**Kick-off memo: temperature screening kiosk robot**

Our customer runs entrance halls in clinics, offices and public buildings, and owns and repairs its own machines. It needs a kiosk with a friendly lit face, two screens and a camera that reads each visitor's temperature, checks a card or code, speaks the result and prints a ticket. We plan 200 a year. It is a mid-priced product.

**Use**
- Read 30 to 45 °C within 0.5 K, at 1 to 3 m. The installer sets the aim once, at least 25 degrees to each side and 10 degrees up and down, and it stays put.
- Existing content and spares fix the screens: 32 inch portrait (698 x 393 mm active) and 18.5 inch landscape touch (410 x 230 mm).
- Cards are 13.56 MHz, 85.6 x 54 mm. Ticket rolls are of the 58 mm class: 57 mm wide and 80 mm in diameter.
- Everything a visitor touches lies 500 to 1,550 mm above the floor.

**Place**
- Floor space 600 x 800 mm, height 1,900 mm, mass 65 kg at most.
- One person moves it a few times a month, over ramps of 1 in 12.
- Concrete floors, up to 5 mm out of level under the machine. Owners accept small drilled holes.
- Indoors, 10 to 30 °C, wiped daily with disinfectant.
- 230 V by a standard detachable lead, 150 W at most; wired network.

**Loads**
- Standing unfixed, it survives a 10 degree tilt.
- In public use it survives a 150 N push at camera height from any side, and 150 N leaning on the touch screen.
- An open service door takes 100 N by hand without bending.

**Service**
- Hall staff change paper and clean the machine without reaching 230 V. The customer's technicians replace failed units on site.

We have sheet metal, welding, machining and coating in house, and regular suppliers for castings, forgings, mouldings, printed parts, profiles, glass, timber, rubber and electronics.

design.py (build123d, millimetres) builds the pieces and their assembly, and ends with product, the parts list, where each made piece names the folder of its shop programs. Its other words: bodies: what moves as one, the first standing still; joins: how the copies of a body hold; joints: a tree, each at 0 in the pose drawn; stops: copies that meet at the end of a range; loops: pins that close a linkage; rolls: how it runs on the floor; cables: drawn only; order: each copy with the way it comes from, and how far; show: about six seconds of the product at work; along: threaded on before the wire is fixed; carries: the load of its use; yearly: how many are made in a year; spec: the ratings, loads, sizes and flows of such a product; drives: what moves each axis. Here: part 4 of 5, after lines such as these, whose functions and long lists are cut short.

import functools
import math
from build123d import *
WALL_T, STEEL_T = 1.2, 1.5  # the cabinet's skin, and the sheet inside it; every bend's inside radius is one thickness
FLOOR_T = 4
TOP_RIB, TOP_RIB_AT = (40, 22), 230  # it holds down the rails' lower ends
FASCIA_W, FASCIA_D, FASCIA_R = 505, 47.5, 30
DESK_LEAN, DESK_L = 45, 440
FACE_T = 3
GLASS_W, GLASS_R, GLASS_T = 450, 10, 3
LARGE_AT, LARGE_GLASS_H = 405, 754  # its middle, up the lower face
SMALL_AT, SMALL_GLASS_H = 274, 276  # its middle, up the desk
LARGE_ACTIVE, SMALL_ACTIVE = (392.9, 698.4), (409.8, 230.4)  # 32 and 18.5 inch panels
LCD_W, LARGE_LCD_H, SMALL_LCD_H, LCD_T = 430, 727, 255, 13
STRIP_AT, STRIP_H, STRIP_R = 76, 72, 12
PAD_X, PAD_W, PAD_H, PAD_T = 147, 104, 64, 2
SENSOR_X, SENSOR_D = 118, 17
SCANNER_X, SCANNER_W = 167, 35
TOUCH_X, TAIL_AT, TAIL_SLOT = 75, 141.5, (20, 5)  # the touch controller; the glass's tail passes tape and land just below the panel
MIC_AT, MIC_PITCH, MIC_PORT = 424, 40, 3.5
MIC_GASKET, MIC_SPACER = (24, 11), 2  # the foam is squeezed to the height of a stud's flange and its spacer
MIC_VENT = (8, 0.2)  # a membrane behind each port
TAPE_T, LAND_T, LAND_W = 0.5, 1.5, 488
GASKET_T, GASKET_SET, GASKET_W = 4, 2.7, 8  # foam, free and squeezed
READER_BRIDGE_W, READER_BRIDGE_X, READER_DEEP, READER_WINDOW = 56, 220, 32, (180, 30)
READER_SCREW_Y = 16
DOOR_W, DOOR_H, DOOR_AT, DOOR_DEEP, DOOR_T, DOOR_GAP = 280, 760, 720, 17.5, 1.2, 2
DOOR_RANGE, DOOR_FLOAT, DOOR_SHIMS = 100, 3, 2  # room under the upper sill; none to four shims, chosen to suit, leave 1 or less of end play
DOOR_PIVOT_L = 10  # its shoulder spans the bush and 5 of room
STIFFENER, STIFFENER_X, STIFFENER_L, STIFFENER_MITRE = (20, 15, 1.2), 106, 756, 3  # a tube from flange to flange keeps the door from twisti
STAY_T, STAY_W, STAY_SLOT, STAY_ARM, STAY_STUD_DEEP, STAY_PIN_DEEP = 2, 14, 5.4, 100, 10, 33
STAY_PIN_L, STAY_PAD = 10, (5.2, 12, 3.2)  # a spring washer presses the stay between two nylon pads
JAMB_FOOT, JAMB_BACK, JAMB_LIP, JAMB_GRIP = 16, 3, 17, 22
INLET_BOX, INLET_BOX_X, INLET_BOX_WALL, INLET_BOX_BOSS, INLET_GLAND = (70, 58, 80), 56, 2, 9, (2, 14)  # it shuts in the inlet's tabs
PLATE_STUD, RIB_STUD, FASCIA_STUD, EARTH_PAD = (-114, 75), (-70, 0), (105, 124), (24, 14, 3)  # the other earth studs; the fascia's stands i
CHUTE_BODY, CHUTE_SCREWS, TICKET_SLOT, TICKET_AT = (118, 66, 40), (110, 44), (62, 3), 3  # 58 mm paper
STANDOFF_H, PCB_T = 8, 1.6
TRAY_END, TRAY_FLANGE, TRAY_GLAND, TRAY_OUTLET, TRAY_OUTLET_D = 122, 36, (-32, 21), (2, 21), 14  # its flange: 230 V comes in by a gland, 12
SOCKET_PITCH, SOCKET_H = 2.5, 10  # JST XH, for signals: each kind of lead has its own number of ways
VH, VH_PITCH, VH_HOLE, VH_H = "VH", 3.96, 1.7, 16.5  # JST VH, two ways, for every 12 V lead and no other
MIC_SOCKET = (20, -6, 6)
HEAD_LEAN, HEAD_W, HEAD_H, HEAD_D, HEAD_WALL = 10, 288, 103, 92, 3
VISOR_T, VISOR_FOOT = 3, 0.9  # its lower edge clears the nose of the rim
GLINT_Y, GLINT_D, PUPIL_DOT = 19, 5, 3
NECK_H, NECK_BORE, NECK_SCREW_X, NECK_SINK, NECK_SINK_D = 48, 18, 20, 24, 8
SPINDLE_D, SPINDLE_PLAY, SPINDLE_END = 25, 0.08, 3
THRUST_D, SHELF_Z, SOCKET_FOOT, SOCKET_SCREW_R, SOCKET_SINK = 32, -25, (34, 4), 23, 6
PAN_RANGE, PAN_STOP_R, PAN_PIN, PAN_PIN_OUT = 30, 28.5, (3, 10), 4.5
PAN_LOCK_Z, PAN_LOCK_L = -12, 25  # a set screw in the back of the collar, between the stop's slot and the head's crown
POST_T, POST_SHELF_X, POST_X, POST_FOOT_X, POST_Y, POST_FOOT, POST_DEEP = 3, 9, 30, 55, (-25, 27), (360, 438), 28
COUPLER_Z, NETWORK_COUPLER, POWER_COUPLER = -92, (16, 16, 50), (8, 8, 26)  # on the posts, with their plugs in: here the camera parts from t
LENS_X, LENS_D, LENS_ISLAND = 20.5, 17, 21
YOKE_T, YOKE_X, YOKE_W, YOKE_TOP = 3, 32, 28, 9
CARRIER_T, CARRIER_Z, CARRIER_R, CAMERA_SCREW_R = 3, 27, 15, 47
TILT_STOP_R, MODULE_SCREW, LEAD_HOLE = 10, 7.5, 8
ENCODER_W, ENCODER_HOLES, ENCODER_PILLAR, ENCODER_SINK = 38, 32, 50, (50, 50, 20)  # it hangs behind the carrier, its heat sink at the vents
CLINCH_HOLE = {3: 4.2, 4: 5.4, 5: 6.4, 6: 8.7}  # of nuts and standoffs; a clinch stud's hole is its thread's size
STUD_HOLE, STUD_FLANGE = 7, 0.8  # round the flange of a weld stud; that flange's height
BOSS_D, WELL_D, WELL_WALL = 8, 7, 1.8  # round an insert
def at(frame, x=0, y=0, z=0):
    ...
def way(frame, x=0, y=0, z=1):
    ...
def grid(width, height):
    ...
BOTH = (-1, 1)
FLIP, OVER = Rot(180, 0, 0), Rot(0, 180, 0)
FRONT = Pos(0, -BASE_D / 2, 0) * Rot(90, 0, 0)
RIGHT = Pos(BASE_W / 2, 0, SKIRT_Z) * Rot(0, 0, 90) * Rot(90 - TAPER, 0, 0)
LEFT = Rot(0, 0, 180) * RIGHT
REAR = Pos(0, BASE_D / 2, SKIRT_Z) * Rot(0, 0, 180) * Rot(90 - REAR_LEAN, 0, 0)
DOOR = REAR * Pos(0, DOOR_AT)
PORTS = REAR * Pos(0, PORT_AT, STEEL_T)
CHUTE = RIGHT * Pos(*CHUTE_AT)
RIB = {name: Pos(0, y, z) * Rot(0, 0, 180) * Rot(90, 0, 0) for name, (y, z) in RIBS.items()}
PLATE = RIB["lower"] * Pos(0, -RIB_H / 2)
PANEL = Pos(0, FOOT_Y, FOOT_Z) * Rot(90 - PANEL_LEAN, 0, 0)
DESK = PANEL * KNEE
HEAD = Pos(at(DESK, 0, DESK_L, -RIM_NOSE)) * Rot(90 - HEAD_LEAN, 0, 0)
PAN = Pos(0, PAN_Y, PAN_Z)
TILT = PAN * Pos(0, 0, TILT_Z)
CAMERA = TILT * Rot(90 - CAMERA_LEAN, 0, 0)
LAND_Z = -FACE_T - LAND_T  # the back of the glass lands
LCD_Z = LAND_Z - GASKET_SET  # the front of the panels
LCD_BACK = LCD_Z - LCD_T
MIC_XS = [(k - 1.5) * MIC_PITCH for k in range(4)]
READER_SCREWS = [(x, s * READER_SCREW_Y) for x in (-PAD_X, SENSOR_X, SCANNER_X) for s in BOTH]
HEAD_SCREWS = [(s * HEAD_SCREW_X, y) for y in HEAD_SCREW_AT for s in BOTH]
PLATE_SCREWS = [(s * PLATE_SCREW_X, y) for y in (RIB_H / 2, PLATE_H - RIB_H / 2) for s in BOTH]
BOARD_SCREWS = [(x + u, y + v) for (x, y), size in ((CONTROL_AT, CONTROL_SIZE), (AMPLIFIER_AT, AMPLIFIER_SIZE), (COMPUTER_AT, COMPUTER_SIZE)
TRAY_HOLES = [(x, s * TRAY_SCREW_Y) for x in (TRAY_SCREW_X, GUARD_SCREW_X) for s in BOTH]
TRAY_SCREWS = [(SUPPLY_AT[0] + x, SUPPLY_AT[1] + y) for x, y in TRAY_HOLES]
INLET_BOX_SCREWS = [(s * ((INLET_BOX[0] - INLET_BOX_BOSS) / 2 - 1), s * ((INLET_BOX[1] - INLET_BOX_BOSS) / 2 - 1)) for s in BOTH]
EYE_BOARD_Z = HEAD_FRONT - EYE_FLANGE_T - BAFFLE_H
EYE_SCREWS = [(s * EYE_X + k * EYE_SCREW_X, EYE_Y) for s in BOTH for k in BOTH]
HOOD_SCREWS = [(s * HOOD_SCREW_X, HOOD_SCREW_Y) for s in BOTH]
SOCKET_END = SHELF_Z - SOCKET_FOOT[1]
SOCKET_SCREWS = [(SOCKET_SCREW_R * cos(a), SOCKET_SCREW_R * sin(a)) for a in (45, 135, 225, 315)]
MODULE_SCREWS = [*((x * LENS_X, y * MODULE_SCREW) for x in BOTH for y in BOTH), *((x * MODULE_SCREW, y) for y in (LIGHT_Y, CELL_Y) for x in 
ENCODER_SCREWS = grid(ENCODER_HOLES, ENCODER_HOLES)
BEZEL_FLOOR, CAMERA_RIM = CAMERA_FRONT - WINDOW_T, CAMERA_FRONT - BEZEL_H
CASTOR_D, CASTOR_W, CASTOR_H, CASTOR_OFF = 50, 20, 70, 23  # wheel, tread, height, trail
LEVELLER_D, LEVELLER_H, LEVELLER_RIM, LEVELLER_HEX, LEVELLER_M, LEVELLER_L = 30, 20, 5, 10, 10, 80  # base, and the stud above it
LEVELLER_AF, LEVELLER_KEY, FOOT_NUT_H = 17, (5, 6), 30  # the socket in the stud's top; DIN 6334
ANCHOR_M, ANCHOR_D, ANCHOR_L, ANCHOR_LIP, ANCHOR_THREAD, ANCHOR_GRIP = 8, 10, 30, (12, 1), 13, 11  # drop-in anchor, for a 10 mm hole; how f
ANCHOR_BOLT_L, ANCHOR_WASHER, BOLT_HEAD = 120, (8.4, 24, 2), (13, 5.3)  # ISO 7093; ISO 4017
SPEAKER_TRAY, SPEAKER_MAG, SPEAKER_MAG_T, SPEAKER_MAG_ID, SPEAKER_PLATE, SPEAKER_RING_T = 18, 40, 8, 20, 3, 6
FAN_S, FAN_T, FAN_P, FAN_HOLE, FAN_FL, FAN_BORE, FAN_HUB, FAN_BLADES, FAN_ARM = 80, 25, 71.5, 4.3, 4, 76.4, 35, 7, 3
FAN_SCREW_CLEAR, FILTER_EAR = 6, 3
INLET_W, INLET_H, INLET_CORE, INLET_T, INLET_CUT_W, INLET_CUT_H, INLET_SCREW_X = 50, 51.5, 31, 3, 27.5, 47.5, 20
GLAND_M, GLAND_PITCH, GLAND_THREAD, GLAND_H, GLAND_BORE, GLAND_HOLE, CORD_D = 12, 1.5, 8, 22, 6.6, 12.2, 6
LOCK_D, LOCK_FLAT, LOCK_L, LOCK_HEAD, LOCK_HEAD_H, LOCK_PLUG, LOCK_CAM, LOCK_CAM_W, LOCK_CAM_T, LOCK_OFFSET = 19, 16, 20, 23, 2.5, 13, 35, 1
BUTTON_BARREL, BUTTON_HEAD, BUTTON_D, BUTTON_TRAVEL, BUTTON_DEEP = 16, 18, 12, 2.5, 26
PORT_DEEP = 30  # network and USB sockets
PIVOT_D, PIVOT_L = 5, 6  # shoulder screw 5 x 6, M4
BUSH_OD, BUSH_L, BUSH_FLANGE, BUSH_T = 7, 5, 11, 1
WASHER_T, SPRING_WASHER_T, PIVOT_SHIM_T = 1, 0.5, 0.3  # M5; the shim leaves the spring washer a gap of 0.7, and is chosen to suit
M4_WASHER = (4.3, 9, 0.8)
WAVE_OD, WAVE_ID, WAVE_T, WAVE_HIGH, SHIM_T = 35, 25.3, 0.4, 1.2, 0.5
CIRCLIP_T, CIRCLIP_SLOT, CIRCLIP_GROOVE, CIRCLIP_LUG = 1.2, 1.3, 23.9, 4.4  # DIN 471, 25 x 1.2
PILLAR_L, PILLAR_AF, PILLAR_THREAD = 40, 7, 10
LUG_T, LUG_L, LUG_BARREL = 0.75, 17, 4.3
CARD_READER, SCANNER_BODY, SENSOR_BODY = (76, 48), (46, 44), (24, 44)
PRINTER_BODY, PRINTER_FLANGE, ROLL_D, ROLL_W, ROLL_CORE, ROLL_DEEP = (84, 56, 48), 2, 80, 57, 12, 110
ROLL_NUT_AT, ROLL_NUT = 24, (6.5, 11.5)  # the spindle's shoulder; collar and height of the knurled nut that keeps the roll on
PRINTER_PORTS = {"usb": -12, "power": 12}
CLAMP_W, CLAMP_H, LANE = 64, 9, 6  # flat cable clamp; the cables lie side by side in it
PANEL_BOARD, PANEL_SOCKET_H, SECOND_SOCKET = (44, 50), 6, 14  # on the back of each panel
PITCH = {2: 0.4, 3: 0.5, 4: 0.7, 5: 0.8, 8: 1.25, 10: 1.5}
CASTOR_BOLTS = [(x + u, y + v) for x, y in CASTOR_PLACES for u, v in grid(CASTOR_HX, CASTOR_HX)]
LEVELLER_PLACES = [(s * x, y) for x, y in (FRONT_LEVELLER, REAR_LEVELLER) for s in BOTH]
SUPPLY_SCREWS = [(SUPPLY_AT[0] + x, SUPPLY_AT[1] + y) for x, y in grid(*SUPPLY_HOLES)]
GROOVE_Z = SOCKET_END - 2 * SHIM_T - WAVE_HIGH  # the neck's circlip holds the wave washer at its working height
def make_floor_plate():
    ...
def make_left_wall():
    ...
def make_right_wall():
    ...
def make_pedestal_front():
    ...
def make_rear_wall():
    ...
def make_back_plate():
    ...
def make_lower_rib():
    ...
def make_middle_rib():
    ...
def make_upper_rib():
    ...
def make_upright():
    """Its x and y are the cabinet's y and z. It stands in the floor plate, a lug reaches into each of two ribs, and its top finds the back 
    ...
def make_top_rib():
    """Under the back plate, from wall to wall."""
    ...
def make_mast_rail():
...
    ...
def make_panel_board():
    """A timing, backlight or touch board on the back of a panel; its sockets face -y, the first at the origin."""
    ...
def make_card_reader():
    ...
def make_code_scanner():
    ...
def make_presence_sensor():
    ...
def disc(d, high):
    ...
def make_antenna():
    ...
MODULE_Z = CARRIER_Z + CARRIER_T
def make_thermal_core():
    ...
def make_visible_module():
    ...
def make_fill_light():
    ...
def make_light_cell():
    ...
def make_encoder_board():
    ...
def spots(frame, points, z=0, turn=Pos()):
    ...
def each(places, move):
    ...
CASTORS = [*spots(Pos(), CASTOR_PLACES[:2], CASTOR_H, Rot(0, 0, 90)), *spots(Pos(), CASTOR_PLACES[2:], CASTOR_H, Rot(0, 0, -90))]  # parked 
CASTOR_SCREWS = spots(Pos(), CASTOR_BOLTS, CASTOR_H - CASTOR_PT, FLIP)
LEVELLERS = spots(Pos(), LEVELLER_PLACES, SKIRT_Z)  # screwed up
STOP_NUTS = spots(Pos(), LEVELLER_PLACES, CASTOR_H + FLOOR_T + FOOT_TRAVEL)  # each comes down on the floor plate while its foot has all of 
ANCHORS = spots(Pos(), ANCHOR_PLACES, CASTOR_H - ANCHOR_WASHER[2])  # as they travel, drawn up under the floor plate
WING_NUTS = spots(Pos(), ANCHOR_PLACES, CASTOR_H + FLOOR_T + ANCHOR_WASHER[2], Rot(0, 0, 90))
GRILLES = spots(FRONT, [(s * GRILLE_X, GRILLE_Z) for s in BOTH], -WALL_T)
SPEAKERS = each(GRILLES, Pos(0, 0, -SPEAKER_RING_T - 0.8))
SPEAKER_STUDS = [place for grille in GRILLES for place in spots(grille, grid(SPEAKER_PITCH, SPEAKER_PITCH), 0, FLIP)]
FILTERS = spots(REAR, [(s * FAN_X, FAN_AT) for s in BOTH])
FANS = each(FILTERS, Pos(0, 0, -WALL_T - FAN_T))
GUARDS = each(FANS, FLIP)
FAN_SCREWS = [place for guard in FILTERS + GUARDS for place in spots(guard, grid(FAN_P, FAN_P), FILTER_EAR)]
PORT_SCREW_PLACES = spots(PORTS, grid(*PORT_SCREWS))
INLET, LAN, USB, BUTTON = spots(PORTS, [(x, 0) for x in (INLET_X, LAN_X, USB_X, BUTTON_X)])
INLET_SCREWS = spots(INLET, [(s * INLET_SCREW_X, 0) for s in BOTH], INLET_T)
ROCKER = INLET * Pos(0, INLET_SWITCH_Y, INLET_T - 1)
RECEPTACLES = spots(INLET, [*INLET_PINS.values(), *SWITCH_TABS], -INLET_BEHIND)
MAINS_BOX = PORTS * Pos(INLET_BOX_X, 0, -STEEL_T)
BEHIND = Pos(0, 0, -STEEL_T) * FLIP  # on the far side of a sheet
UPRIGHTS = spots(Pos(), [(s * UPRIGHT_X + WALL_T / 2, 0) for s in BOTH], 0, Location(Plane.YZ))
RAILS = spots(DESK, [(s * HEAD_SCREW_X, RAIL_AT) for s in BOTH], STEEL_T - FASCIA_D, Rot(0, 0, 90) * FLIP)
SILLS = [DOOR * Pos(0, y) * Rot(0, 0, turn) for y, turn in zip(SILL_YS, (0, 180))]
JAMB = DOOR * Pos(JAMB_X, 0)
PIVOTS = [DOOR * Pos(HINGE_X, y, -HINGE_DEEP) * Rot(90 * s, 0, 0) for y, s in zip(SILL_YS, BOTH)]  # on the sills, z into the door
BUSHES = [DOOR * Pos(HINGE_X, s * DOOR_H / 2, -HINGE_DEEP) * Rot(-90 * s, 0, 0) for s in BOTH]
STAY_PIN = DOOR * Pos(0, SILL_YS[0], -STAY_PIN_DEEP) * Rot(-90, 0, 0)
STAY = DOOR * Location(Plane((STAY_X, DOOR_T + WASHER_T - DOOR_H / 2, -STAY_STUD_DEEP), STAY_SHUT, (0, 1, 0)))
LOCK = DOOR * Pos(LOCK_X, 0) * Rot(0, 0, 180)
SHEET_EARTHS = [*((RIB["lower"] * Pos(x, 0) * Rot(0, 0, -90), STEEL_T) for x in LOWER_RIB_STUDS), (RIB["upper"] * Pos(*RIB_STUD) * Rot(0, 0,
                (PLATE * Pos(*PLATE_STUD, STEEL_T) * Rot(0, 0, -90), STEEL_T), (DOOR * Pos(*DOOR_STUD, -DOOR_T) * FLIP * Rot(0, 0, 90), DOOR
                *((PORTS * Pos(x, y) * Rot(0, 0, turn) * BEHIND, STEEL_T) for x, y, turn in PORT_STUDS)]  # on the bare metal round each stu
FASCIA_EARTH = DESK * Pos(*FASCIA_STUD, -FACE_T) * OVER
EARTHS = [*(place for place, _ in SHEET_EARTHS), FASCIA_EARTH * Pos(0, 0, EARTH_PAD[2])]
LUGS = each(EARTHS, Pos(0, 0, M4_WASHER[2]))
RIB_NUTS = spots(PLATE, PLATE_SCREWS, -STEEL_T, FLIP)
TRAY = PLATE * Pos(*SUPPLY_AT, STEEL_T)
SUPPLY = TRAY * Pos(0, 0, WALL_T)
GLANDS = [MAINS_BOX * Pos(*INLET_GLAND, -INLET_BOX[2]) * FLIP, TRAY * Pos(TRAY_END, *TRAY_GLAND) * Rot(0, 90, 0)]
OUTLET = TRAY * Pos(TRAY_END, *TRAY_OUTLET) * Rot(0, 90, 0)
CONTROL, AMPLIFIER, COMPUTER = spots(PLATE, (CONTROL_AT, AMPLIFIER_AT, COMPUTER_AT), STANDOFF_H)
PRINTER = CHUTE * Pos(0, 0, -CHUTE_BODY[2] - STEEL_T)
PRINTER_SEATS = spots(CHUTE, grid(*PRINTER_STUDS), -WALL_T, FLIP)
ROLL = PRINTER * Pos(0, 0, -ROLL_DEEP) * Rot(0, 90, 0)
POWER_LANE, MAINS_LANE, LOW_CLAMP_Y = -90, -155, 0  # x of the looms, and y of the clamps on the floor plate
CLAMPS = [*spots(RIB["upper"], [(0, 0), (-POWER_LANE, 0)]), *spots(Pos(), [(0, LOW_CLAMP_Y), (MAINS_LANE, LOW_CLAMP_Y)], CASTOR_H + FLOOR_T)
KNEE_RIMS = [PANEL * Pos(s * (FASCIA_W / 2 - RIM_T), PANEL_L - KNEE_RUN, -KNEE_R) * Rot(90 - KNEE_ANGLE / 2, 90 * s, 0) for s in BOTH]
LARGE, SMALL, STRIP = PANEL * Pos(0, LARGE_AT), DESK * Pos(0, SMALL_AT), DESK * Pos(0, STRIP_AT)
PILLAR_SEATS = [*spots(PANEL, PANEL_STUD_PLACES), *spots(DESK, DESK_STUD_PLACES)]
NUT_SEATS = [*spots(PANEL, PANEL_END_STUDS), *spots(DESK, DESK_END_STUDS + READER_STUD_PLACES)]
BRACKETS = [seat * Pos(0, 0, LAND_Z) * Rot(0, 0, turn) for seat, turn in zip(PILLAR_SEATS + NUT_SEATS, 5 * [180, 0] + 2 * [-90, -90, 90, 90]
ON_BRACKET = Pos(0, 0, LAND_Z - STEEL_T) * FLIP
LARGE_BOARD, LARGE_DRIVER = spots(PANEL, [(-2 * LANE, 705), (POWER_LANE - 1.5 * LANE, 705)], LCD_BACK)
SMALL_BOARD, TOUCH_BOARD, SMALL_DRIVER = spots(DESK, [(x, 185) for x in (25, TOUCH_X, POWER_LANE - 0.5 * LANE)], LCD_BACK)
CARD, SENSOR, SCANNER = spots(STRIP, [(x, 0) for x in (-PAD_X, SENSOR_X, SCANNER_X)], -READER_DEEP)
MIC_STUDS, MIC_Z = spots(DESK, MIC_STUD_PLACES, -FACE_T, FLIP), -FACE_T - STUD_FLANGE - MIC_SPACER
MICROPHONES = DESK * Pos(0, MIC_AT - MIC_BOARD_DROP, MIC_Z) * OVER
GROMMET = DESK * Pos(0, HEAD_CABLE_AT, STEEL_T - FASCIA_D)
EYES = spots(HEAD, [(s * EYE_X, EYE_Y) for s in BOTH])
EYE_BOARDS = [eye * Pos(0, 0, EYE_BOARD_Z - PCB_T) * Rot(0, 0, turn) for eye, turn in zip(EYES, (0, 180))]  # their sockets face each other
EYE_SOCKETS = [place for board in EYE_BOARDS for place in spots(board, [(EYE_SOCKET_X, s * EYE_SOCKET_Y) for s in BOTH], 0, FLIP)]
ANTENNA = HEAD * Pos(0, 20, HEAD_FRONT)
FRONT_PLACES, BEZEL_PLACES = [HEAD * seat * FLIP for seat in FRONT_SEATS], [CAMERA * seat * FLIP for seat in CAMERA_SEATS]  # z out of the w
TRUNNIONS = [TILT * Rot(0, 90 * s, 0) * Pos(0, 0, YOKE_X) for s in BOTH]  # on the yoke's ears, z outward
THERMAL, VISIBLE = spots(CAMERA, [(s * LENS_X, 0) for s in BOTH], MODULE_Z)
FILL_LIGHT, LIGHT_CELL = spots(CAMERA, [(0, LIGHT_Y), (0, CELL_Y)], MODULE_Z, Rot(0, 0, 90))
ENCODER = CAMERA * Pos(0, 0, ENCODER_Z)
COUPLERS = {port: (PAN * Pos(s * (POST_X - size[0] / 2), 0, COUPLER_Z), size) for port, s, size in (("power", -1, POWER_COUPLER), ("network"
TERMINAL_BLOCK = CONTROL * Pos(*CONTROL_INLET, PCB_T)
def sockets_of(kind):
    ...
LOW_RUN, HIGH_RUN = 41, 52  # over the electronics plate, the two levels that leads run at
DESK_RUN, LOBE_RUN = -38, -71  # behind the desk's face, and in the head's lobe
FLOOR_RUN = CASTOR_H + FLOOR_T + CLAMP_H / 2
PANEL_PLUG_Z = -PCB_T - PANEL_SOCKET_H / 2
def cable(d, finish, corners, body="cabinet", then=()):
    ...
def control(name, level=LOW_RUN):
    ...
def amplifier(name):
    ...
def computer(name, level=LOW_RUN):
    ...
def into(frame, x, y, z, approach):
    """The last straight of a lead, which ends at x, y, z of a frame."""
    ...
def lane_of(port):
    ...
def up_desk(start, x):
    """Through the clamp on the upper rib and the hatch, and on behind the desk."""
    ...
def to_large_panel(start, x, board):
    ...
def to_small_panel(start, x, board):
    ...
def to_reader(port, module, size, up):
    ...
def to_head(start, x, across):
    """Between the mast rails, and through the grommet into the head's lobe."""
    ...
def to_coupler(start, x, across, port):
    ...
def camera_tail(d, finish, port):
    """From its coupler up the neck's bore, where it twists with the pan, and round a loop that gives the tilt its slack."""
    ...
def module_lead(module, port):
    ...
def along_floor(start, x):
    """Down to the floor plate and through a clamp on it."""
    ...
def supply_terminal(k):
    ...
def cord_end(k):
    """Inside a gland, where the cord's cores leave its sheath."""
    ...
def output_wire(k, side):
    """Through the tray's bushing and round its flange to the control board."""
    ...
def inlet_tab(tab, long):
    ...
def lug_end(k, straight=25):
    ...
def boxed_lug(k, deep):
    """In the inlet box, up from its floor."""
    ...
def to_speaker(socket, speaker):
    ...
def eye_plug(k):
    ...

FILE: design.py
def to_printer(port):
    return into(PRINTER, PRINTER_PORTS[port], PRINTER_BODY[1] / 2 + 6, -PRINTER_BODY[2] / 2, (0, 32, 0))


def printer_level(port):
    return to_printer(port)[1].Y - at(PLATE).Y


EARTH_WIRE = "#7fb01e"
PRINTER_POWER, CORD_TOP = control("J3")[1], at(GLANDS[1])
CABLES = [
    cable(2.4, "brown", [*inlet_tab(INLET_PINS["live"], 14)[::-1], *inlet_tab(SWITCH_TABS[0], 14)]),
    cable(2.4, "blue", [*inlet_tab(INLET_PINS["neutral"], 14)[::-1], *inlet_tab(SWITCH_TABS[1], 14)]),
    cable(2.6, EARTH_WIRE, [*inlet_tab(INLET_PINS["earth"], 22)[::-1], *boxed_lug(6, 61)]),
    cable(2.4, "brown", [*cord_end(0), *inlet_tab(SWITCH_TABS[2], 6)]),
    cable(2.4, "blue", [*cord_end(0), *inlet_tab(SWITCH_TABS[3], 6)]),
    cable(2.4, EARTH_WIRE, [*cord_end(0), *boxed_lug(7, 50)]),
    cable(CORD_D, "black", [cord_end(0)[0], at(GLANDS[0], z=GLAND_H + 25), Vector(MAINS_LANE, LOW_CLAMP_Y + 35, FLOOR_RUN), Vector(MAINS_LANE, CORD_TOP.Y, FLOOR_RUN),
                            Vector(MAINS_LANE, CORD_TOP.Y, CORD_TOP.Z), cord_end(1)[0]]),
    *(cable(2.4, colour, [*cord_end(1), *supply_terminal(k)]) for k, colour in enumerate(("brown", "blue", EARTH_WIRE))),
    cable(2.6, EARTH_WIRE, [*lug_end(0)[::-1], at(PLATE, PLATE_STUD[0], -22, 4), *lug_end(4)]),
    cable(2.6, EARTH_WIRE, [*lug_end(1)[::-1], at(REAR, 60, 280, -150), at(REAR, 60, 340, -120)], then=[("door", lug_end(5)[1], way(LUGS[5], -1, 0, 0))]),
    cable(2.6, EARTH_WIRE, [*along_floor(lug_end(2)[::-1], -4 * LANE), lug_end(8)[0] - way(PORTS) * 60, *lug_end(8)]),
    cable(2.6, EARTH_WIRE, [*lug_end(3)[::-1], lug_end(9)[0] + way(DESK, -10, -8, DESK_RUN), lug_end(9)[0] + way(DESK, -10, 0, -10), *lug_end(9)]),
    cable(3.4, "black", output_wire(4, 1)),
    cable(3.4, "red", output_wire(5, -1)),
    cable(3.5, "red", [*control("J2"), *amplifier("J1")[::-1]]),
    cable(3.5, "red", [*control("J3"), PRINTER_POWER + (0, 0, 40), Vector(PRINTER_POWER.X, to_printer("power")[0].Y, PRINTER_POWER.Z + 55), *to_printer("power")]),
    cable(3.5, "red", [*control("J4"), *computer("power")[::-1]]),
    cable(3, "red", to_coupler(control("J5", HIGH_RUN), POWER_LANE + 0.5 * LANE, -LANE, "power")),
    camera_tail(3, "red", "power"),
    cable(3.5, "red", to_small_panel(control("J6"), POWER_LANE - 0.5 * LANE, SMALL_DRIVER)),
    cable(3.5, "red", to_large_panel(control("J7"), POWER_LANE - 1.5 * LANE, LARGE_DRIVER)),
    cable(2.5, "yellow", to_small_panel(computer("small dimmer"), POWER_LANE + 2.5 * LANE, SMALL_DRIVER * Pos(SECOND_SOCKET, 0))),
    cable(2.5, "yellow", to_large_panel(computer("large dimmer"), POWER_LANE + 3.5 * LANE, LARGE_DRIVER * Pos(SECOND_SOCKET, 0))),
    cable(3, "black", [*along_floor(control("J8"), 4 * LANE), *into(FANS[0], FAN_S / 2, 0, FAN_FL / 2, (30, 0, 0))]),
    cable(3, "black", [*along_floor(control("J9"), -2 * LANE), *into(FANS[1], -FAN_S / 2, 0, FAN_FL / 2, (-30, 0, 0))]),
    cable(3, "yellow", [*along_floor(computer("button", HIGH_RUN), -LANE), *into(BUTTON, 0, 0, -BUTTON_DEEP, (0, 0, -30))]),
    cable(3, "yellow", [*control("J11"), *computer("serial")[::-1]]),
    cable(3.5, "white", [*to_head(control("J12"), POWER_LANE + 1.5 * LANE, -2.5), at(DESK, -2.5, 452, LOBE_RUN), at(HEAD, -LANE, 5, -45), eye_plug(0)[0] + way(HEAD, 0, -22, 0), *eye_plug(0)]),
    cable(3.5, "white", [eye_plug(1)[1], eye_plug(2)[1]]),
    cable(4, "black", to_large_panel(computer("large"), lane_of("large"), LARGE_BOARD)),
    cable(4, "black", to_small_panel(computer("small"), lane_of("small"), SMALL_BOARD)),
    cable(3.5, "grey", to_small_panel(computer("touch"), lane_of("touch"), TOUCH_BOARD)),
    cable(0.4, "#c8862a", [at(DESK, TAIL_X, TAIL_AT, TAPE_T - FACE_T), at(DESK, TAIL_X, TAIL_AT, LCD_BACK + PANEL_PLUG_Z), at(TOUCH_BOARD, SECOND_SOCKET, 0, PANEL_PLUG_Z)]),  # the glass's flat tail
    cable(3.5, "grey", to_reader("card", CARD, CARD_READER, 48)),
    cable(3.5, "grey", to_reader("sensor", SENSOR, SENSOR_BODY, 48)),
    cable(3.5, "grey", to_reader("scanner", SCANNER, SCANNER_BODY, 56)),
    cable(3.5, "white", [*up_desk(computer("microphones"), lane_of("microphones")), at(DESK, lane_of("microphones"), 130, DESK_RUN), at(DESK, -MIC_SOCKET[0], 170, MIC_Z - PCB_T - SOCKET_H - 14.5),
                       *into(MICROPHONES, *MIC_SOCKET[:2], PCB_T + SOCKET_H, (0, 0, 14.5))]),
    cable(1.8, "black", [*to_head(computer("antenna"), lane_of("antenna"), 0.7), at(DESK, 0.7, 448, LOBE_RUN), *into(ANTENNA, 0, 0, -3, (0, 0, -28))]),
    cable(4, "blue", to_coupler(computer("camera"), lane_of("camera"), 4.5, "network")),
    camera_tail(4, "blue", "network"),
    cable(3.5, "grey", [*computer("printer", printer_level("usb")), *to_printer("usb")]),
    cable(3, "white", [*computer("audio"), *amplifier("J2")[::-1]]),
    cable(3.5, "grey", [*along_floor(computer("usb", HIGH_RUN), 2 * LANE), *into(USB, 0, 0, -PORT_DEEP, (0, 0, -30))]),
    cable(4, "blue", [*along_floor(computer("network", HIGH_RUN), LANE), *into(LAN, 0, 0, -PORT_DEEP, (0, 0, -30))]),
    cable(3.5, "white", to_speaker("J3", SPEAKERS[1])),
    cable(3.5, "white", to_speaker("J4", SPEAKERS[0])),
    *(module_lead(module, port) for module, port in ((THERMAL, "thermal"), (VISIBLE, "visible"), (FILL_LIGHT, "light"), (LIGHT_CELL, "cell"))),
]


if __name__ == "__main__":
    assembly = Compound(children=[
        Pos(0, 0, CASTOR_H) * make_floor_plate(),  # Floor plate-1
        LEFT * make_left_wall(),  # Left wall-1
        RIGHT * make_right_wall(),  # Right wall-1
        FRONT * make_pedestal_front(),  # Pedestal front-1
        REAR * make_rear_wall(),  # Rear wall-1
        PANEL * make_back_plate(),  # Back plate-1
        *[place * make_upright() for place in UPRIGHTS],  # Upright
        RIB["lower"] * make_lower_rib(),  # Lower rib-1
        RIB["middle"] * make_middle_rib(),  # Middle rib-1
        RIB["upper"] * make_upper_rib(),  # Upper rib-1
        DESK * Pos(0, TOP_RIB_AT, -FASCIA_D) * make_top_rib(),  # Top rib-1
        *[place * make_mast_rail() for place in RAILS],  # Mast rail
        *[place * make_door_sill() for place in SILLS],  # Door sill
        JAMB * make_door_jamb(),  # Door jamb-1
        JAMB * Pos(JAMB_LIP / 2, 0, STEEL_T - JAMB_GRIP) * make_door_strip(),  # Door strip-1
        *[place * clinch_nut(5) for place in RIB_NUTS],  # Rib clinch nut
        *[place * Pos(0, 0, -WALL_T) * BEHIND * clinch_nut(4) for place in PORT_SCREW_PLACES],  # Port clinch nut
        *[place * clinch_nut(4) for place in spots(DESK, HEAD_SCREWS, 2 * STEEL_T - FASCIA_D)],  # Head clinch nut
        *[place * clinch_nut(6) for place in spots(Pos(), CASTOR_BOLTS, CASTOR_H + FLOOR_T)],  # Castor clinch nut
        GROMMET * make_grommet(),  # Grommet-1
        *[place * make_cable_clamp() for place in CLAMPS],  # Cable clamp

        *[place * make_castor_plate() for place in CASTORS[:2]],  # Castor plate
        *[place * make_castor_fork(False) for place in CASTORS[:2]],  # Castor fork
        *[place * make_castor_wheel() for place in CASTORS[:2]],  # Castor wheel
        *[place * make_castor_plate() for place in CASTORS[2:]],  # Braked castor plate
        *[place * make_castor_fork(True) for place in CASTORS[2:]],  # Braked castor fork
        *[place * make_castor_wheel() for place in CASTORS[2:]],  # Braked castor wheel
        *[place * make_brake_pedal() for place in CASTORS[2:]],  # Brake pedal
        *[place * screw("button", 6, 12) for place in CASTOR_SCREWS],  # Castor screw
        *[place * hexagon(LEVELLER_M, LEVELLER_AF, FOOT_NUT_H) for place in spots(Pos(), LEVELLER_PLACES, CASTOR_H, FLIP)],  # Foot nut
        *[place * make_levelling_foot() for place in LEVELLERS],  # Levelling foot
        *[place * nut(LEVELLER_M, True) for place in STOP_NUTS],  # Foot stop nut
        *[place * Pos(0, 0, ANCHOR_BOLT_L - ANCHOR_GRIP) * make_anchor_bolt() for place in ANCHORS],  # Anchor bolt
        *[place * make_wing_nut() for place in WING_NUTS],  # Anchor wing nut
        *[place * ring(*ANCHOR_WASHER) for place in each(WING_NUTS, FLIP) + ANCHORS],  # Anchor washer
        *[place * make_floor_anchor() for place in ANCHORS],  # Floor anchor

        *[place * weld_stud(3, 12) for place in SPEAKER_STUDS],  # Speaker stud
        *[place * make_speaker_ring() for place in GRILLES],  # Speaker ring
        *[place * make_speaker() for place in SPEAKERS],  # Speaker
        *[place * make_speaker_cone() for place in SPEAKERS],  # Speaker cone
        *[place * Pos(0, 0, SPEAKER_RING_T + 0.8) * nut(3, True) for place in SPEAKER_STUDS],  # Speaker nut
        *[place * make_fan_frame() for place in FANS],  # Fan frame
        *[place * make_fan_rotor() for place in FANS],  # Fan rotor
        *[place * make_fan_filter() for place in FILTERS],  # Fan filter
        *[place * Pos(0, 0, FILTER_EAR) * make_filter_mat() for place in FILTERS],  # Filter mat
        *[place * make_filter_cover() for place in FILTERS],  # Filter cover
        *[place * make_fan_guard() for place in GUARDS],  # Fan guard
        *[place * screw("tapping", 5.5, 13) for place in FAN_SCREWS],  # Fan screw

        PORTS * make_port_panel(),  # Port panel-1
        *[place * screw("button", 4, 6) for place in PORT_SCREW_PLACES],  # Port screw
        INLET * make_mains_inlet(),  # Mains inlet-1
        ROCKER * Rot(0, -9, 0) * make_rocker(),  # Mains rocker-1
        *[place * make_inlet_screw() for place in INLET_SCREWS],  # Inlet screw
        *[place * Pos(0, 0, -INLET_T) * BEHIND * nut(3, True) for place in INLET_SCREWS],  # Inlet nut
        *[place * make_tab_receptacle() for place in RECEPTACLES],  # Tab receptacle
        MAINS_BOX * make_inlet_box(),  # Inlet box-1
        *[place * screw("tapping", 2.9, 9.5) for place in spots(MAINS_BOX, INLET_BOX_SCREWS, STEEL_T)],  # Box screw
        *[place * make_gland() for place in GLANDS],  # Cable gland
        *[place * Pos(0, 0, -wall) * FLIP * hexagon(GLAND_M, 18, 5) for place, wall in zip(GLANDS, (INLET_BOX_WALL, WALL_T))],  # Gland nut
        LAN * make_network_socket(),  # Network socket-1
        USB * make_usb_socket(),  # USB socket-1
        *[place * BEHIND * hexagon(22, 26, 2.5) for place in (LAN, USB)],  # Socket nut
        BUTTON * make_button_body(),  # Shutdown button-1
        BUTTON * make_button_cap(),  # Button cap-1
        BUTTON * BEHIND * hexagon(BUTTON_BARREL, 18, 3),  # Button nut-1

        DOOR * make_door(),  # Door-1
        DOOR * Pos(STIFFENER_X, 0, -DOOR_T - STIFFENER[1] / 2) * make_door_stiffener(),  # Door stiffener-1
        *[place * make_door_bush() for place in BUSHES],  # Door bush
        *[BUSHES[1] * Pos(0, 0, BUSH_T + k * WASHER_T) * ring(5.3, 10, WASHER_T) for k in range(DOOR_SHIMS)],  # Door shim
        *[place * shoulder_screw(DOOR_PIVOT_L) for place in PIVOTS],  # Door pivot
        STAY_PIN * shoulder_screw(STAY_PIN_L),  # Stay pin-1
        *[place * FLIP * make_pivot_seat() for place in (*PIVOTS, STAY_PIN)],  # Sill nut
        *[STAY_PIN * Pos(0, 0, z) * ring(*STAY_PAD) for z in (0, STAY_PAD[2] + STAY_T)],  # Stay pad
        STAY_PIN * Pos(0, 0, 2 * STAY_PAD[2] + STAY_T) * ring(5.3, 10, WASHER_T),  # Pad washer-1
        STAY_PIN * Pos(0, 0, STAY_PIN_L - SPRING_WASHER_T) * ring(5.3, 10, SPRING_WASHER_T),  # Stay wave washer-1
        STAY * make_door_stay(),  # Door stay-1
        STAY * Pos(0, 0, -WASHER_T - DOOR_T) * clinch_stud(5, 12),  # Stay stud-1
        *[STAY * Pos(0, 0, z) * ring(5.3, 10, WASHER_T) for z in (-WASHER_T, STAY_T)],  # Stay washer
        STAY * Pos(0, 0, STAY_T + WASHER_T) * nut(5, True),  # Stay nut-1
        LOCK * make_lock_barrel(),  # Lock barrel-1
        LOCK * make_lock_plug(),  # Lock plug-1
        LOCK * Pos(0, 0, -DOOR_T) * FLIP * hexagon(LOCK_D, 22, 3),  # Lock nut-1
        LOCK * make_lock_cam(),  # Lock cam-1
        LOCK * Pos(0, 0, CAM_Z - LOCK_CAM_T) * FLIP * screw("pan", 4, 6),  # Cam screw-1
        *[place * Pos(0, 0, -sheet) * clinch_stud(4, 10) for place, sheet in SHEET_EARTHS],  # Earth stud
        FASCIA_EARTH * make_earth_pad(),  # Earth pad-1
        FASCIA_EARTH * clinch_stud(4, 10),  # Fascia earth stud-1
        *[place * ring(*M4_WASHER) for place in EARTHS],  # Earth washer
        *[place * make_ring_terminal() for place in LUGS],  # Earth terminal
        *[place * Pos(0, 0, LUG_T) * nut(4, True) for place in LUGS],  # Earth nut

        PLATE * make_electronics_plate(),  # Electronics plate-1
        *[place * screw("button", 5, 8) for place in spots(PLATE, PLATE_SCREWS, STEEL_T)],  # Plate screw
        *[place * ring(3, CLINCH_HOLE[3], STANDOFF_H) for place in spots(PLATE, BOARD_SCREWS)],  # Board standoff
        *[place * screw("pan", 3, 6) for place in spots(PLATE, BOARD_SCREWS, STANDOFF_H + PCB_T)],  # Board screw
        *[place * clinch_nut(4) for place in spots(PLATE, TRAY_SCREWS, 0, FLIP)],  # Tray clinch nut
        TRAY * make_supply_tray(),  # Supply tray-1
        *[place * screw("button", 4, 6) for place in spots(TRAY, TRAY_HOLES[:2], WALL_T)],  # Tray screw
        OUTLET * snap_bushing(TRAY_OUTLET_D, WALL_T),  # Tray bushing-1
        SUPPLY * make_supply_guard(),  # Supply guard-1
        *[place * screw("button", 4, 8) for place in spots(SUPPLY, TRAY_HOLES[2:], WALL_T)],  # Guard screw
        SUPPLY * make_power_supply(),  # Power supply-1
        SUPPLY * make_terminal_cover(),  # Terminal cover-1
        *[place * screw("pan", 3, 3) for place in spots(PLATE, SUPPLY_SCREWS, STEEL_T, FLIP)],  # Supply screw
        CONTROL * make_control_board(),  # Control board-1
        AMPLIFIER * make_amplifier_board(),  # Amplifier board-1
        COMPUTER * make_computer(),  # Computer-1
        COMPUTER * Pos(0, 0, PCB_T + 2) * heat_sink(62, 56, 16),  # Heat sink-1
        TERMINAL_BLOCK * make_terminal_block(),  # Terminal block-1
        *[place * make_power_socket() for place in sockets_of(VH)],  # Power socket
        *[place * plugged_socket(2) for place in sockets_of(2)],  # Two-way socket
        *[place * plugged_socket(3) for place in sockets_of(3)],  # Three-way socket
        *[place * plugged_socket(4) for place in sockets_of(4)],  # Four-way socket
        *[place * plugged_socket(5) for place in sockets_of(5)],  # Five-way socket
        *[place * plugged_socket(6) for place in sockets_of(6)],  # Six-way socket

        CHUTE * make_ticket_chute(),  # Ticket chute-1
        CHUTE * make_printer_bracket(),  # Printer bracket-1
        *[place * weld_stud(4, 10) for place in PRINTER_SEATS],  # Printer stud
        *[place * Pos(0, 0, STEEL_T) * make_flange_nut() for place in PRINTER_SEATS],  # Printer nut
        PRINTER * make_printer(),  # Ticket printer-1
        ROLL * make_paper_roll(),  # Paper roll-1
        ROLL * Pos(0, 0, ROLL_NUT_AT) * make_roll_nut(),  # Roll nut-1
        *[place * screw("tapping", 3.5, 13) for place in spots(PRINTER, grid(*CHUTE_SCREWS), -PRINTER_FLANGE, FLIP)],  # Printer screw

        PANEL * make_face_plate(),  # Face plate-1
        PANEL * make_desk_plate(),  # Desk plate-1
        PANEL * make_lower_rim(),  # Lower rim-1
        DESK * Pos(0, DESK_L) * Rot(0, 0, 180) * make_upper_rim(),  # Upper rim-1
        *[place * make_knee_rim() for place in KNEE_RIMS],  # Knee rim
        *[place * Pos(0, 0, -FACE_T) * FLIP * weld_stud(4, 10) for place in PILLAR_SEATS + NUT_SEATS],  # Face stud
        PANEL * Pos(0, 0, LAND_Z) * make_large_land(),  # Large land-1
        DESK * Pos(0, 0, LAND_Z) * make_desk_land(),  # Desk land-1
        LARGE * Pos(0, 0, -FACE_T) * make_large_tape(),  # Large tape-1
        SMALL * Pos(0, 0, -FACE_T) * make_small_tape(),  # Small tape-1
        LARGE * Pos(0, 0, TAPE_T - FACE_T) * cover_glass(LARGE_GLASS_H),  # Large glass-1
        SMALL * Pos(0, 0, TAPE_T - FACE_T) * cover_glass(SMALL_GLASS_H),  # Touch glass-1
        LARGE * Pos(0, 0, LAND_Z - GASKET_T) * make_large_gasket(),  # Large gasket-1
        SMALL * Pos(0, 0, LAND_Z - GASKET_T) * make_small_gasket(),  # Small gasket-1

        LARGE * Pos(0, 0, LCD_Z) * panel_frame(LARGE_LCD_H, LARGE_ACTIVE),  # Large panel-1
        LARGE * Pos(0, 0, LCD_Z) * panel_cell(LARGE_ACTIVE),  # Large screen-1
        *[place * make_panel_board() for place in (LARGE_BOARD, LARGE_DRIVER)],  # Large panel board
        SMALL * Pos(0, 0, LCD_Z) * panel_frame(SMALL_LCD_H, SMALL_ACTIVE),  # Small panel-1
        SMALL * Pos(0, 0, LCD_Z) * panel_cell(SMALL_ACTIVE),  # Small screen-1
        *[place * make_panel_board() for place in (SMALL_BOARD, TOUCH_BOARD, SMALL_DRIVER)],  # Small panel board
        *[place * make_display_bracket() for place in BRACKETS],  # Display bracket
        *[place * ON_BRACKET * pillar(4, PILLAR_AF, PILLAR_L, PILLAR_THREAD) for place in PILLAR_SEATS],  # Fascia pillar
        *[place * ON_BRACKET * nut(4) for place in NUT_SEATS],  # Fascia nut
        *[place * Pos(0, 0, -FASCIA_D) * FLIP * make_flange_screw() for place in PILLAR_SEATS],  # Fascia screw
        STRIP * Pos(0, 0, -FACE_T) * make_strip_tape(),  # Strip tape-1
        STRIP * Pos(0, 0, TAPE_T - FACE_T) * make_reader_strip(),  # Reader strip-1
        LARGE * silicone_joint(LARGE_GLASS_H, GLASS_R),  # Large glass seal-1
        SMALL * silicone_joint(SMALL_GLASS_H, GLASS_R),  # Touch glass seal-1
        STRIP * silicone_joint(STRIP_H, STRIP_R),  # Strip seal-1
        STRIP * Pos(-PAD_X, 0, TAPE_T) * make_card_pad(),  # Card pad-1
        STRIP * Pos(PAD_X, 0, TAPE_T) * make_scanner_pad(),  # Scanner pad-1
        STRIP * Pos(SCANNER_X, 0, TAPE_T) * make_scanner_window(),  # Scanner window-1
        STRIP * Pos(SENSOR_X, 0, TAPE_T) * make_sensor_window(),  # Sensor window-1
        STRIP * make_reader_bridge(),  # Reader bridge-1
        CARD * make_card_reader(),  # Card reader-1
        SENSOR * make_presence_sensor(),  # Presence sensor-1
        SCANNER * make_code_scanner(),  # Code scanner-1
        *[place * screw("pan", 3, 6) for place in spots(STRIP, READER_SCREWS, -READER_DEEP - STEEL_T, FLIP)],  # Reader screw
        *[place * weld_stud(3, 10) for place in MIC_STUDS],  # Microphone stud
        *[place * Pos(0, 0, STUD_FLANGE) * ring(3.2, 6, MIC_SPACER) for place in MIC_STUDS],  # Microphone spacer
        *[DESK * Pos(x, MIC_AT, -FACE_T) * FLIP * disc(*MIC_VENT) for x in MIC_XS],  # Microphone membrane
        *[DESK * Pos(x, MIC_AT, -FACE_T - GASKET_T) * make_microphone_gasket() for x in MIC_XS],  # Microphone gasket
        MICROPHONES * make_microphone_board(),  # Microphone board-1
        *[place * nut(3) for place in spots(MICROPHONES, MIC_HOLES, PCB_T)],  # Microphone nut

        HEAD * make_head_shell(),  # Head shell-1
        HEAD * make_head_visor(),  # Head visor-1
        HEAD * make_head_front(),  # Head front-1
        *[place * insert() for place in FRONT_PLACES],  # Front insert
        *[place * Pos(0, 0, WELL_WALL) * screw("pan", 3, 8) for place in FRONT_PLACES],  # Front screw
        *[place * clinch_nut(4) for place in spots(HEAD, HOOD_SCREWS, HEAD_WALL + POST_T - HEAD_D)],  # Post clinch nut
        *[place * screw("button", 4, 10) for place in spots(HEAD, HOOD_SCREWS, -HEAD_D, FLIP)],  # Shell screw
        *[place * make_eye_ring() for place in EYES],  # Eye ring
        *[place * make_pupil() for place in EYES],  # Pupil
        *[place * Pos(0, GLINT_Y, -VISOR_T) * disc(GLINT_D, VISOR_T) for place in EYES],  # Light pipe
        *[place * Pos(0, 0, PCB_T) * make_light_baffle() for place in EYE_BOARDS],  # Light baffle
        *[place * make_eye_board() for place in EYE_BOARDS],  # Eye board
        *[place * make_side_socket() for place in EYE_SOCKETS],  # Eye socket
        *[place * screw("tapping", 2.9, 9.5) for place in spots(HEAD, EYE_SCREWS, EYE_BOARD_Z - PCB_T, FLIP)],  # Eye screw
        ANTENNA * make_antenna(),  # Antenna-1
        PAN * make_left_post(),  # Left post-1
        PAN * make_right_post(),  # Right post-1
        *[place * screw("cap", 4, 10) for place in spots(DESK, HEAD_SCREWS, -FASCIA_D - POST_T, FLIP)],  # Head screw
        COUPLERS["power"][0] * coupler(POWER_COUPLER),  # Power coupler-1
        COUPLERS["network"][0] * coupler(NETWORK_COUPLER),  # Network coupler-1
        PAN * make_pan_socket(),  # Pan socket-1
        *[place * screw("cap", 4, 30) for place in spots(PAN, SOCKET_SCREWS, -SOCKET_SINK)],  # Collar screw
        *[place * nut(4, True) for place in spots(PAN, SOCKET_SCREWS, SHELF_Z - POST_T, FLIP)],  # Collar nut
        PAN * Pos(0, 0, DUST_Z) * make_dust_ring(),  # Dust ring-1

        PAN * make_neck(),  # Neck-1
        PAN * Pos(0, PAN_STOP_R, -PAN_PIN_OUT) * make_spring_pin(),  # Pan stop pin-1
        *[PAN * Pos(0, 0, z) * ring(SPINDLE_D + 0.06, WAVE_OD, SHIM_T) for z in (SOCKET_END - SHIM_T, GROOVE_Z)],  # Pan shim
        PAN * Pos(0, 0, GROOVE_Z + SHIM_T) * make_wave_washer(),  # Pan wave washer-1
        PAN * Pos(0, 0, GROOVE_Z - CIRCLIP_T) * make_circlip(),  # Circlip-1
        PAN * Pos(0, SPINDLE_D / 2, PAN_LOCK_Z) * Rot(-90, 0, 0) * make_pan_lock_screw(),  # Pan lock screw-1
        *[place * screw("cap", 4, 30) for place in spots(PAN, [(s * NECK_SCREW_X, 0) for s in BOTH], NECK_SINK, FLIP)],  # Neck screw
        TILT * make_yoke(),  # Yoke-1
        *[PAN * Pos(s * NECK_SCREW_X, 0, NECK_H + YOKE_T) * clinch_nut(4) for s in BOTH],  # Yoke clinch nut
        PAN * Pos(0, 0, NECK_H + YOKE_T) * snap_bushing(NECK_BORE, YOKE_T),  # Yoke bushing-1
        *[place * shoulder_screw(PIVOT_L) for place in TRUNNIONS],  # Tilt pivot
        *[place * FLIP * make_pivot_seat() for place in TRUNNIONS],  # Pivot nut
        *[place * Pos(0, 0, z) * ring(5.3, 10, WASHER_T) for z in (0, WASHER_T + CARRIER_T) for place in TRUNNIONS],  # Friction washer
        *[place * Pos(0, 0, 2 * WASHER_T + CARRIER_T) * ring(5.06, 10, PIVOT_SHIM_T) for place in TRUNNIONS],  # Pivot shim
        *[place * Pos(0, 0, PIVOT_L - SPRING_WASHER_T) * ring(5.3, 10, SPRING_WASHER_T) for place in TRUNNIONS],  # Tilt wave washer
        TRUNNIONS[1] * Pos(0, TILT_STOP_R) * ring(4.06, 8, WASHER_T),  # Tilt spacer-1
        TRUNNIONS[1] * Pos(0, TILT_STOP_R, WASHER_T + CARRIER_T) * ring(*M4_WASHER),  # Tilt lock washer-1
        TRUNNIONS[1] * Pos(0, TILT_STOP_R, WASHER_T + CARRIER_T + M4_WASHER[2]) * screw("cap", 4, 10),  # Tilt lock screw-1

        CAMERA * make_sensor_carrier(),  # Sensor carrier-1
        CAMERA * make_camera_shell(),  # Camera shell-1
        CAMERA * make_camera_bezel(),  # Camera bezel-1
        CAMERA * Pos(0, 0, BEZEL_FLOOR) * make_camera_window(),  # Camera window-1
        CAMERA * Pos(0, 0, BEZEL_FLOOR) * make_trim_ring(),  # Trim ring-1
        *[place * Pos(0, 0, -CARRIER_T) * insert() for place in BEZEL_PLACES],  # Camera insert
        *[place * Pos(0, 0, WELL_WALL) * screw("pan", 3, 10) for place in BEZEL_PLACES],  # Bezel screw
        THERMAL * make_thermal_core(),  # Thermal core-1
        VISIBLE * make_visible_module(),  # Visible camera-1
        FILL_LIGHT * make_fill_light(),  # Fill light-1
        LIGHT_CELL * make_light_cell(),  # Light cell-1
        *[place * screw("pan", 2, 6) for place in spots(CAMERA, MODULE_SCREWS, CARRIER_Z, FLIP)],  # Module screw
        CAMERA * Pos(-LENS_X, 0, BEZEL_FLOOR) * disc(LENS_D, 2),  # Germanium window-1
        CAMERA * Pos(LENS_X, 0, BEZEL_FLOOR) * disc(LENS_D, 2),  # Lens window-1
        ENCODER * make_encoder_board(),  # Video encoder-1
        ENCODER * Pos(0, 0, -2) * FLIP * heat_sink(*ENCODER_SINK),  # Encoder heat sink-1
        *[place * pillar(2, 4, ENCODER_PILLAR, 6) for place in spots(ENCODER, ENCODER_SCREWS, PCB_T)],  # Encoder pillar
        *[place * screw("pan", 2, 6) for place in spots(ENCODER, ENCODER_SCREWS, 0, FLIP) + spots(CAMERA, ENCODER_SCREWS, MODULE_Z)],  # Encoder screw
    ])


# ---------------------------------------------------------------- product

WHITE, BLACK = "#f4f4f2 paint", "#141416 plastic"
MADE = {
    ("mild steel S235", WHITE): ["Floor plate", "Door stiffener"],
    ("steel DC01", WHITE): ["Left wall", "Right wall", "Pedestal front", "Rear wall", "Back plate", "Upright", "Lower rib", "Middle rib", "Upper rib", "Top rib", "Mast rail", "Door sill", "Door jamb", "Door", "Port panel"],
    ("aluminium 5052-H32", "#1b1b1d paint"): ["Large land", "Desk land"],
    ("steel DC01", "zinc steel"): ["Yoke", "Door stay"],
    ("galvanised steel DX51D", "zinc steel"): ["Electronics plate", "Supply tray", "Supply guard", "Printer bracket", "Display bracket", "Reader bridge", "Left post", "Right post"],
    ("aluminium 5052-H32", WHITE): ["Face plate", "Desk plate", "Knee rim", "Earth pad"],
    ("aluminium 5052-H32", "aluminium"): ["Sensor carrier"],
    ("aluminium 6063-T6", WHITE): ["Lower rim", "Upper rim"],
    ("aluminium 6061-T6", WHITE): ["Neck"],
    ("aluminium 6061-T6", "aluminium"): ["Trim ring"],
    ("foam", "black foam"): ["Door strip", "Large tape", "Small tape", "Strip tape", "Large gasket", "Small gasket", "Microphone gasket", "Dust ring"],
    ("acrylic", BLACK): ["Head visor", "Card pad", "Scanner pad", "Camera window"],
    ("acrylic", "#2b2b2e plastic"): ["Pupil", "Reader strip"],
    ("acrylic", "clear"): ["Scanner window", "Sensor window"],
    ("acrylic", "#35d8ea plastic"): ["Eye ring"],
    ("acetal (POM)", "white plastic"): ["Pan socket"],
    ("ABS", "#f4f4f2 plastic"): ["Head shell", "Head front", "Camera shell"],
    ("ABS", BLACK): ["Camera bezel"],
    ("ABS V0", BLACK): ["Inlet box"],
    ("PA12", "#b4b5b7 paint"): ["Ticket chute"],
    ("PA12", "white plastic"): ["Light baffle", "Speaker ring"],
    ("FR4", "green plastic"): ["Control board", "Amplifier board", "Microphone board", "Eye board"],
}
STANDARD = {
    "Rib clinch nut": "CLINCH M5", "Port clinch nut": "CLINCH M4", "Head clinch nut": "CLINCH M4", "Castor clinch nut": "CLINCH M6", "Tray clinch nut": "CLINCH M4", "Post clinch nut": "CLINCH M4",
    "Yoke clinch nut": "CLINCH M4", "Board standoff": "STANDOFF M3x8", "Fascia earth stud": "STUD M4x10", "Earth stud": "STUD M4x10", "Stay stud": "STUD M5x12",
    "Front insert": "INSERT M3x6", "Camera insert": "INSERT M3x6", "Sill nut": "STANDOFF M4x8", "Pivot nut": "STANDOFF M4x8", "Cable gland": "GLAND M12", "Roll nut": "DIN466 M5",
    "Speaker nut": "ISO10511 M3", "Inlet nut": "ISO10511 M3", "Earth nut": "ISO10511 M4", "Collar nut": "ISO10511 M4", "Stay nut": "ISO7040 M5", "Foot stop nut": "ISO7040 M10",
    "Anchor bolt": "ISO4017 M8x120", "Anchor wing nut": "DIN315 M8",
    "Fascia nut": "ISO4032 M4", "Microphone nut": "ISO4032 M3",  # on aluminium studs: free-running, set with thread lock to 0.4 and 0.15 N m
    "Stay washer": "NYLON M5", "Friction washer": "NYLON M5", "Tilt wave washer": "DIN137 M5", "Stay wave washer": "DIN137 M5", "Pad washer": "ISO7089 M5", "Door shim": "NYLON M5",
    "Earth washer": "ISO7089 M4", "Tilt lock washer": "ISO7089 M4",
    "Port screw": "ISO7380 M4x6", "Inlet screw": "ISO10642 M3x10", "Plate screw": "ISO7380 M5x8", "Board screw": "ISO7045 M3x6", "Tray screw": "ISO7380 M4x6", "Supply screw": "ISO7045 M3x3",
    "Reader screw": "ISO7045 M3x6", "Front screw": "ISO7045 M3x8", "Shell screw": "ISO7380 M4x10", "Collar screw": "ISO4762 M4x30", "Bezel screw": "ISO7045 M3x10", "Module screw": "ISO7045 M2x6",
    "Fan screw": "TAPPING 5.5x13", "Printer screw": "TAPPING 3.5x13", "Eye screw": "TAPPING 2.9x9.5", "Box screw": "TAPPING 2.9x9.5", "Encoder screw": "ISO7045 M2x6", "Guard screw": "ISO7380 M4x8", "Tilt lock screw": "ISO4762 M4x10",
    # These turn or shake, and are bought with a locking patch on the thread, DIN 267-28; named by their plain sizes
    "Castor screw": "ISO7380 M6x12", "Cam screw": "ISO7045 M4x6", "Head screw": "ISO4762 M4x10", "Neck screw": "ISO4762 M4x30",
}


def thread(male, d, start, end, points=((0, 0),), pitch=None):
    return [{"male": male, "d": d, "pitch": pitch or PITCH[d], "from": [x, y, start], "to": [x, y, end]} for x, y in points]


def unit(bought, material, finish, grams, threads=None, **more):
    return {"bought": bought, "material": material, "finish": finish, "grams": grams, **({"threads": threads} if threads else {}), **more}


PLAIN_CASTOR, BRAKED_CASTOR = "swivel castor, top plate 60 x 60, 50 x 20 rubber, 40 kg", "swivel castor with brake, 50 x 20 rubber, plate 60 x 60, 40 kg"
LOUDSPEAKER, AXIAL_FAN = "loudspeaker 52 mm with square frame, 4 ohm, 5 W", "axial fan with brushless motor, 80 x 80 x 25, 12 V, 2.2 W, 64 m3/h"
IEC_INLET, PUSH_BUTTON = "IEC appliance inlet with switch and fuse, C14, 10 A, screwed", "stainless push button 16 mm, momentary, with solder pads, 3 A"
CAM_LOCK, ENCLOSED_SUPPLY = "cam lock 19 x 20, 2 keys, keyed alike", "enclosed power supply 12 V 150 W, 12.5 A, 159 x 97 x 30"
SINGLE_BOARD = "single-board computer 3.5 inch with heat sink, 12 V 15 W"
LARGE_LCD, SMALL_LCD = "LCD panel 32 inch with timing board and backlight driver, 12 V 32 W", "LCD panel 18.5 inch with timing board, backlight driver and touch controller, 12 V 13 W"
LONG_SHOULDER_SCREW = unit("shoulder screw 5 x 10, M4, 12.9, with locking patch", "alloy steel 12.9", "blackened steel", 4, thread(True, 4, -2, -8))
SEALANT = "neutral-cure silicone sealant, black, proof against alcohol and bleach"
READER_THREADS = thread(False, 3, 0, 6, [(0, s * READER_SCREW_Y) for s in BOTH])
MODULE_THREADS = thread(False, 2, 0, 4.5, [(0, s * MODULE_SCREW) for s in BOTH])
UNITS = {
    "Castor plate": unit(PLAIN_CASTOR, "zinc steel", "zinc steel", 86),
    "Castor fork": unit(PLAIN_CASTOR, "zinc steel", "zinc steel", 93),
    "Castor wheel": unit(PLAIN_CASTOR, "rubber", "black rubber", 33),
    "Braked castor plate": unit(BRAKED_CASTOR, "zinc steel", "zinc steel", 86),
    "Braked castor fork": unit(BRAKED_CASTOR, "zinc steel", "zinc steel", 111),
    "Braked castor wheel": unit(BRAKED_CASTOR, "rubber", "black rubber", 33),
    "Brake pedal": unit(BRAKED_CASTOR, "zinc steel", "black lacquer", 26),
    "Levelling foot": unit("levelling foot, fixed base M10 x 80, base 30, 150 kg, with a hexagon socket in its stud", "zinc steel", "black plastic", 58,
                           thread(True, LEVELLER_M, LEVELLER_H, LEVELLER_H + LEVELLER_L)),
    "Foot nut": unit("hexagon coupling nut M10 x 30, DIN 6334, plain steel", "mild steel S235", "steel", 41, thread(False, LEVELLER_M, 0, FOOT_NUT_H)),
    "Floor anchor": unit("drop-in anchor with lip M8 x 30, for a 10 mm hole in concrete, 2.5 kN", "zinc steel", "zinc steel", 11, thread(False, ANCHOR_M, 0, -ANCHOR_THREAD)),
    "Anchor washer": unit("large washer ISO7093 M8, 24 x 2, zinc steel", "zinc steel", "zinc steel", 6.2),
    "Grommet": unit("push-in rubber grommet for a 25 mm hole, 25 x 19, 1.5 mm panel", "rubber", "black rubber", 3, flexible=True),
    "Yoke bushing": unit("nylon snap bushing for an 18 mm hole", "pa6", "black plastic", 0.45, flexible=True),
    "Tray bushing": unit("nylon snap bushing for a 14 mm hole", "pa6", "black plastic", 0.25, flexible=True),
    "Gland nut": unit("lock nut M12 x 1.5 for a cable gland, nylon", "pa6", "black plastic", 1, thread(False, GLAND_M, 0, 5, pitch=GLAND_PITCH)),
    "Cable clamp": unit("flat cable clamp 60 mm, self-adhesive", "pa6", "grey plastic", 3),
    "Speaker stud": unit("weld stud M3 x 12, ISO 13918 PT, steel 4.8, copper plated", "mild steel S235", "copper plated steel", 0.6, thread(True, 3, 2, 12)),
    "Printer stud": unit("weld stud M4 x 10, ISO 13918 PT, steel 4.8, copper plated", "mild steel S235", "copper plated steel", 1, thread(True, 4, 2, 10)),
    "Printer nut": unit("serrated flange nut M4, class 8, zinc plated", "zinc steel", "zinc steel", 1.46, thread(False, 4, 0, 4.6)),
    "Face stud": unit("weld stud M4 x 10, ISO 13918 PT, aluminium AlMg3", "aluminium 5052-H32", "aluminium", 0.35, thread(True, 4, 2, 10)),
    "Microphone stud": unit("weld stud M3 x 10, ISO 13918 PT, aluminium AlMg3", "aluminium 5052-H32", "aluminium", 0.2, thread(True, 3, 2, 10)),
    "Microphone spacer": unit("round spacer 3.2 x 6 x 2, aluminium", "aluminium", "aluminium", 0.11),
    "Microphone membrane": unit("self-adhesive acoustic vent membrane 8 mm, IP67", "ptfe fabric", "black plastic", 0.01, flexible=True),
    "Speaker": unit(LOUDSPEAKER, "zinc steel", "zinc steel", 104),
    "Speaker cone": unit(LOUDSPEAKER, "paper", "black paper", 1.4, flexible=True),
    "Fan frame": unit(AXIAL_FAN, "pbt, glass-filled", "black plastic", 44),
    "Fan rotor": unit(AXIAL_FAN, "pbt, glass-filled", "dark grey plastic", 30),
    "Fan filter": unit("filter guard for an 80 mm fan", "abs", "black plastic", 11),
    "Filter mat": unit("open-cell filter mat for an 80 mm fan, 30 ppi", "foam", "black foam", 1),
    "Filter cover": unit("snap-on cover for the filter guard of an 80 mm fan", "abs", "black plastic", 8, flexible=True),
    "Fan guard": unit("finger guard for an 80 mm fan", "abs", "black plastic", 10),
    "Mains inlet": unit(IEC_INLET, "pa6", "black plastic", 28),
    "Mains rocker": unit(IEC_INLET, "pc", "red plastic", 1.5),
    "Tab receptacle": unit("fully insulated locking receptacle 4.8 x 0.8, for 1 mm2", "pa6", "red plastic", 0.7),
    "Network socket": unit("RJ45 panel feed-through socket, M22", "pa6", "black plastic", 14, thread(True, 22, 0, -PORT_DEEP, pitch=1)),
    "USB socket": unit("USB A panel feed-through socket, M22", "pa6", "black plastic", 14, thread(True, 22, 0, -PORT_DEEP, pitch=1)),
    "Socket nut": unit("hex lock nut M22x1, 26 across flats, 2.5 high", "brass", "nickel", 4.7, thread(False, 22, 0, 2.5, pitch=1)),
    "Shutdown button": unit(PUSH_BUTTON, "stainless steel 304", "stainless steel", 14, thread(True, BUTTON_BARREL, 0, -15, pitch=1)),
    "Button cap": unit(PUSH_BUTTON, "stainless steel 304", "stainless steel", 2.3),
    "Button nut": unit("hex lock nut M16x1, 18 across flats, 3 high", "brass", "nickel", 2.4, thread(False, BUTTON_BARREL, 0, 3, pitch=1)),
    "Door bush": unit("flanged plain bush 5 x 7 x 5, flange 11, plastic", "filled pa6 with solid lubricant", "dark grey plastic", 0.22),
    "Door pivot": LONG_SHOULDER_SCREW,
    "Stay pin": LONG_SHOULDER_SCREW,
    "Stay pad": unit("nylon spacer washer 5.2 x 12 x 3.2", "pa6", "white plastic", 0.33),
    "Tilt pivot": unit("shoulder screw 5 x 6, M4, 12.9, with locking patch", "alloy steel 12.9", "blackened steel", 3.4, thread(True, 4, -2, -8)),
    "Pivot shim": unit("shim ring 5 x 10 x 0.3, steel, DIN 988", "steel strip, cold rolled", "steel", 0.14),
    "Lock barrel": unit(CAM_LOCK, "zinc die-cast", "chrome", 21, thread(True, LOCK_D, 0, -LOCK_L, pitch=1)),
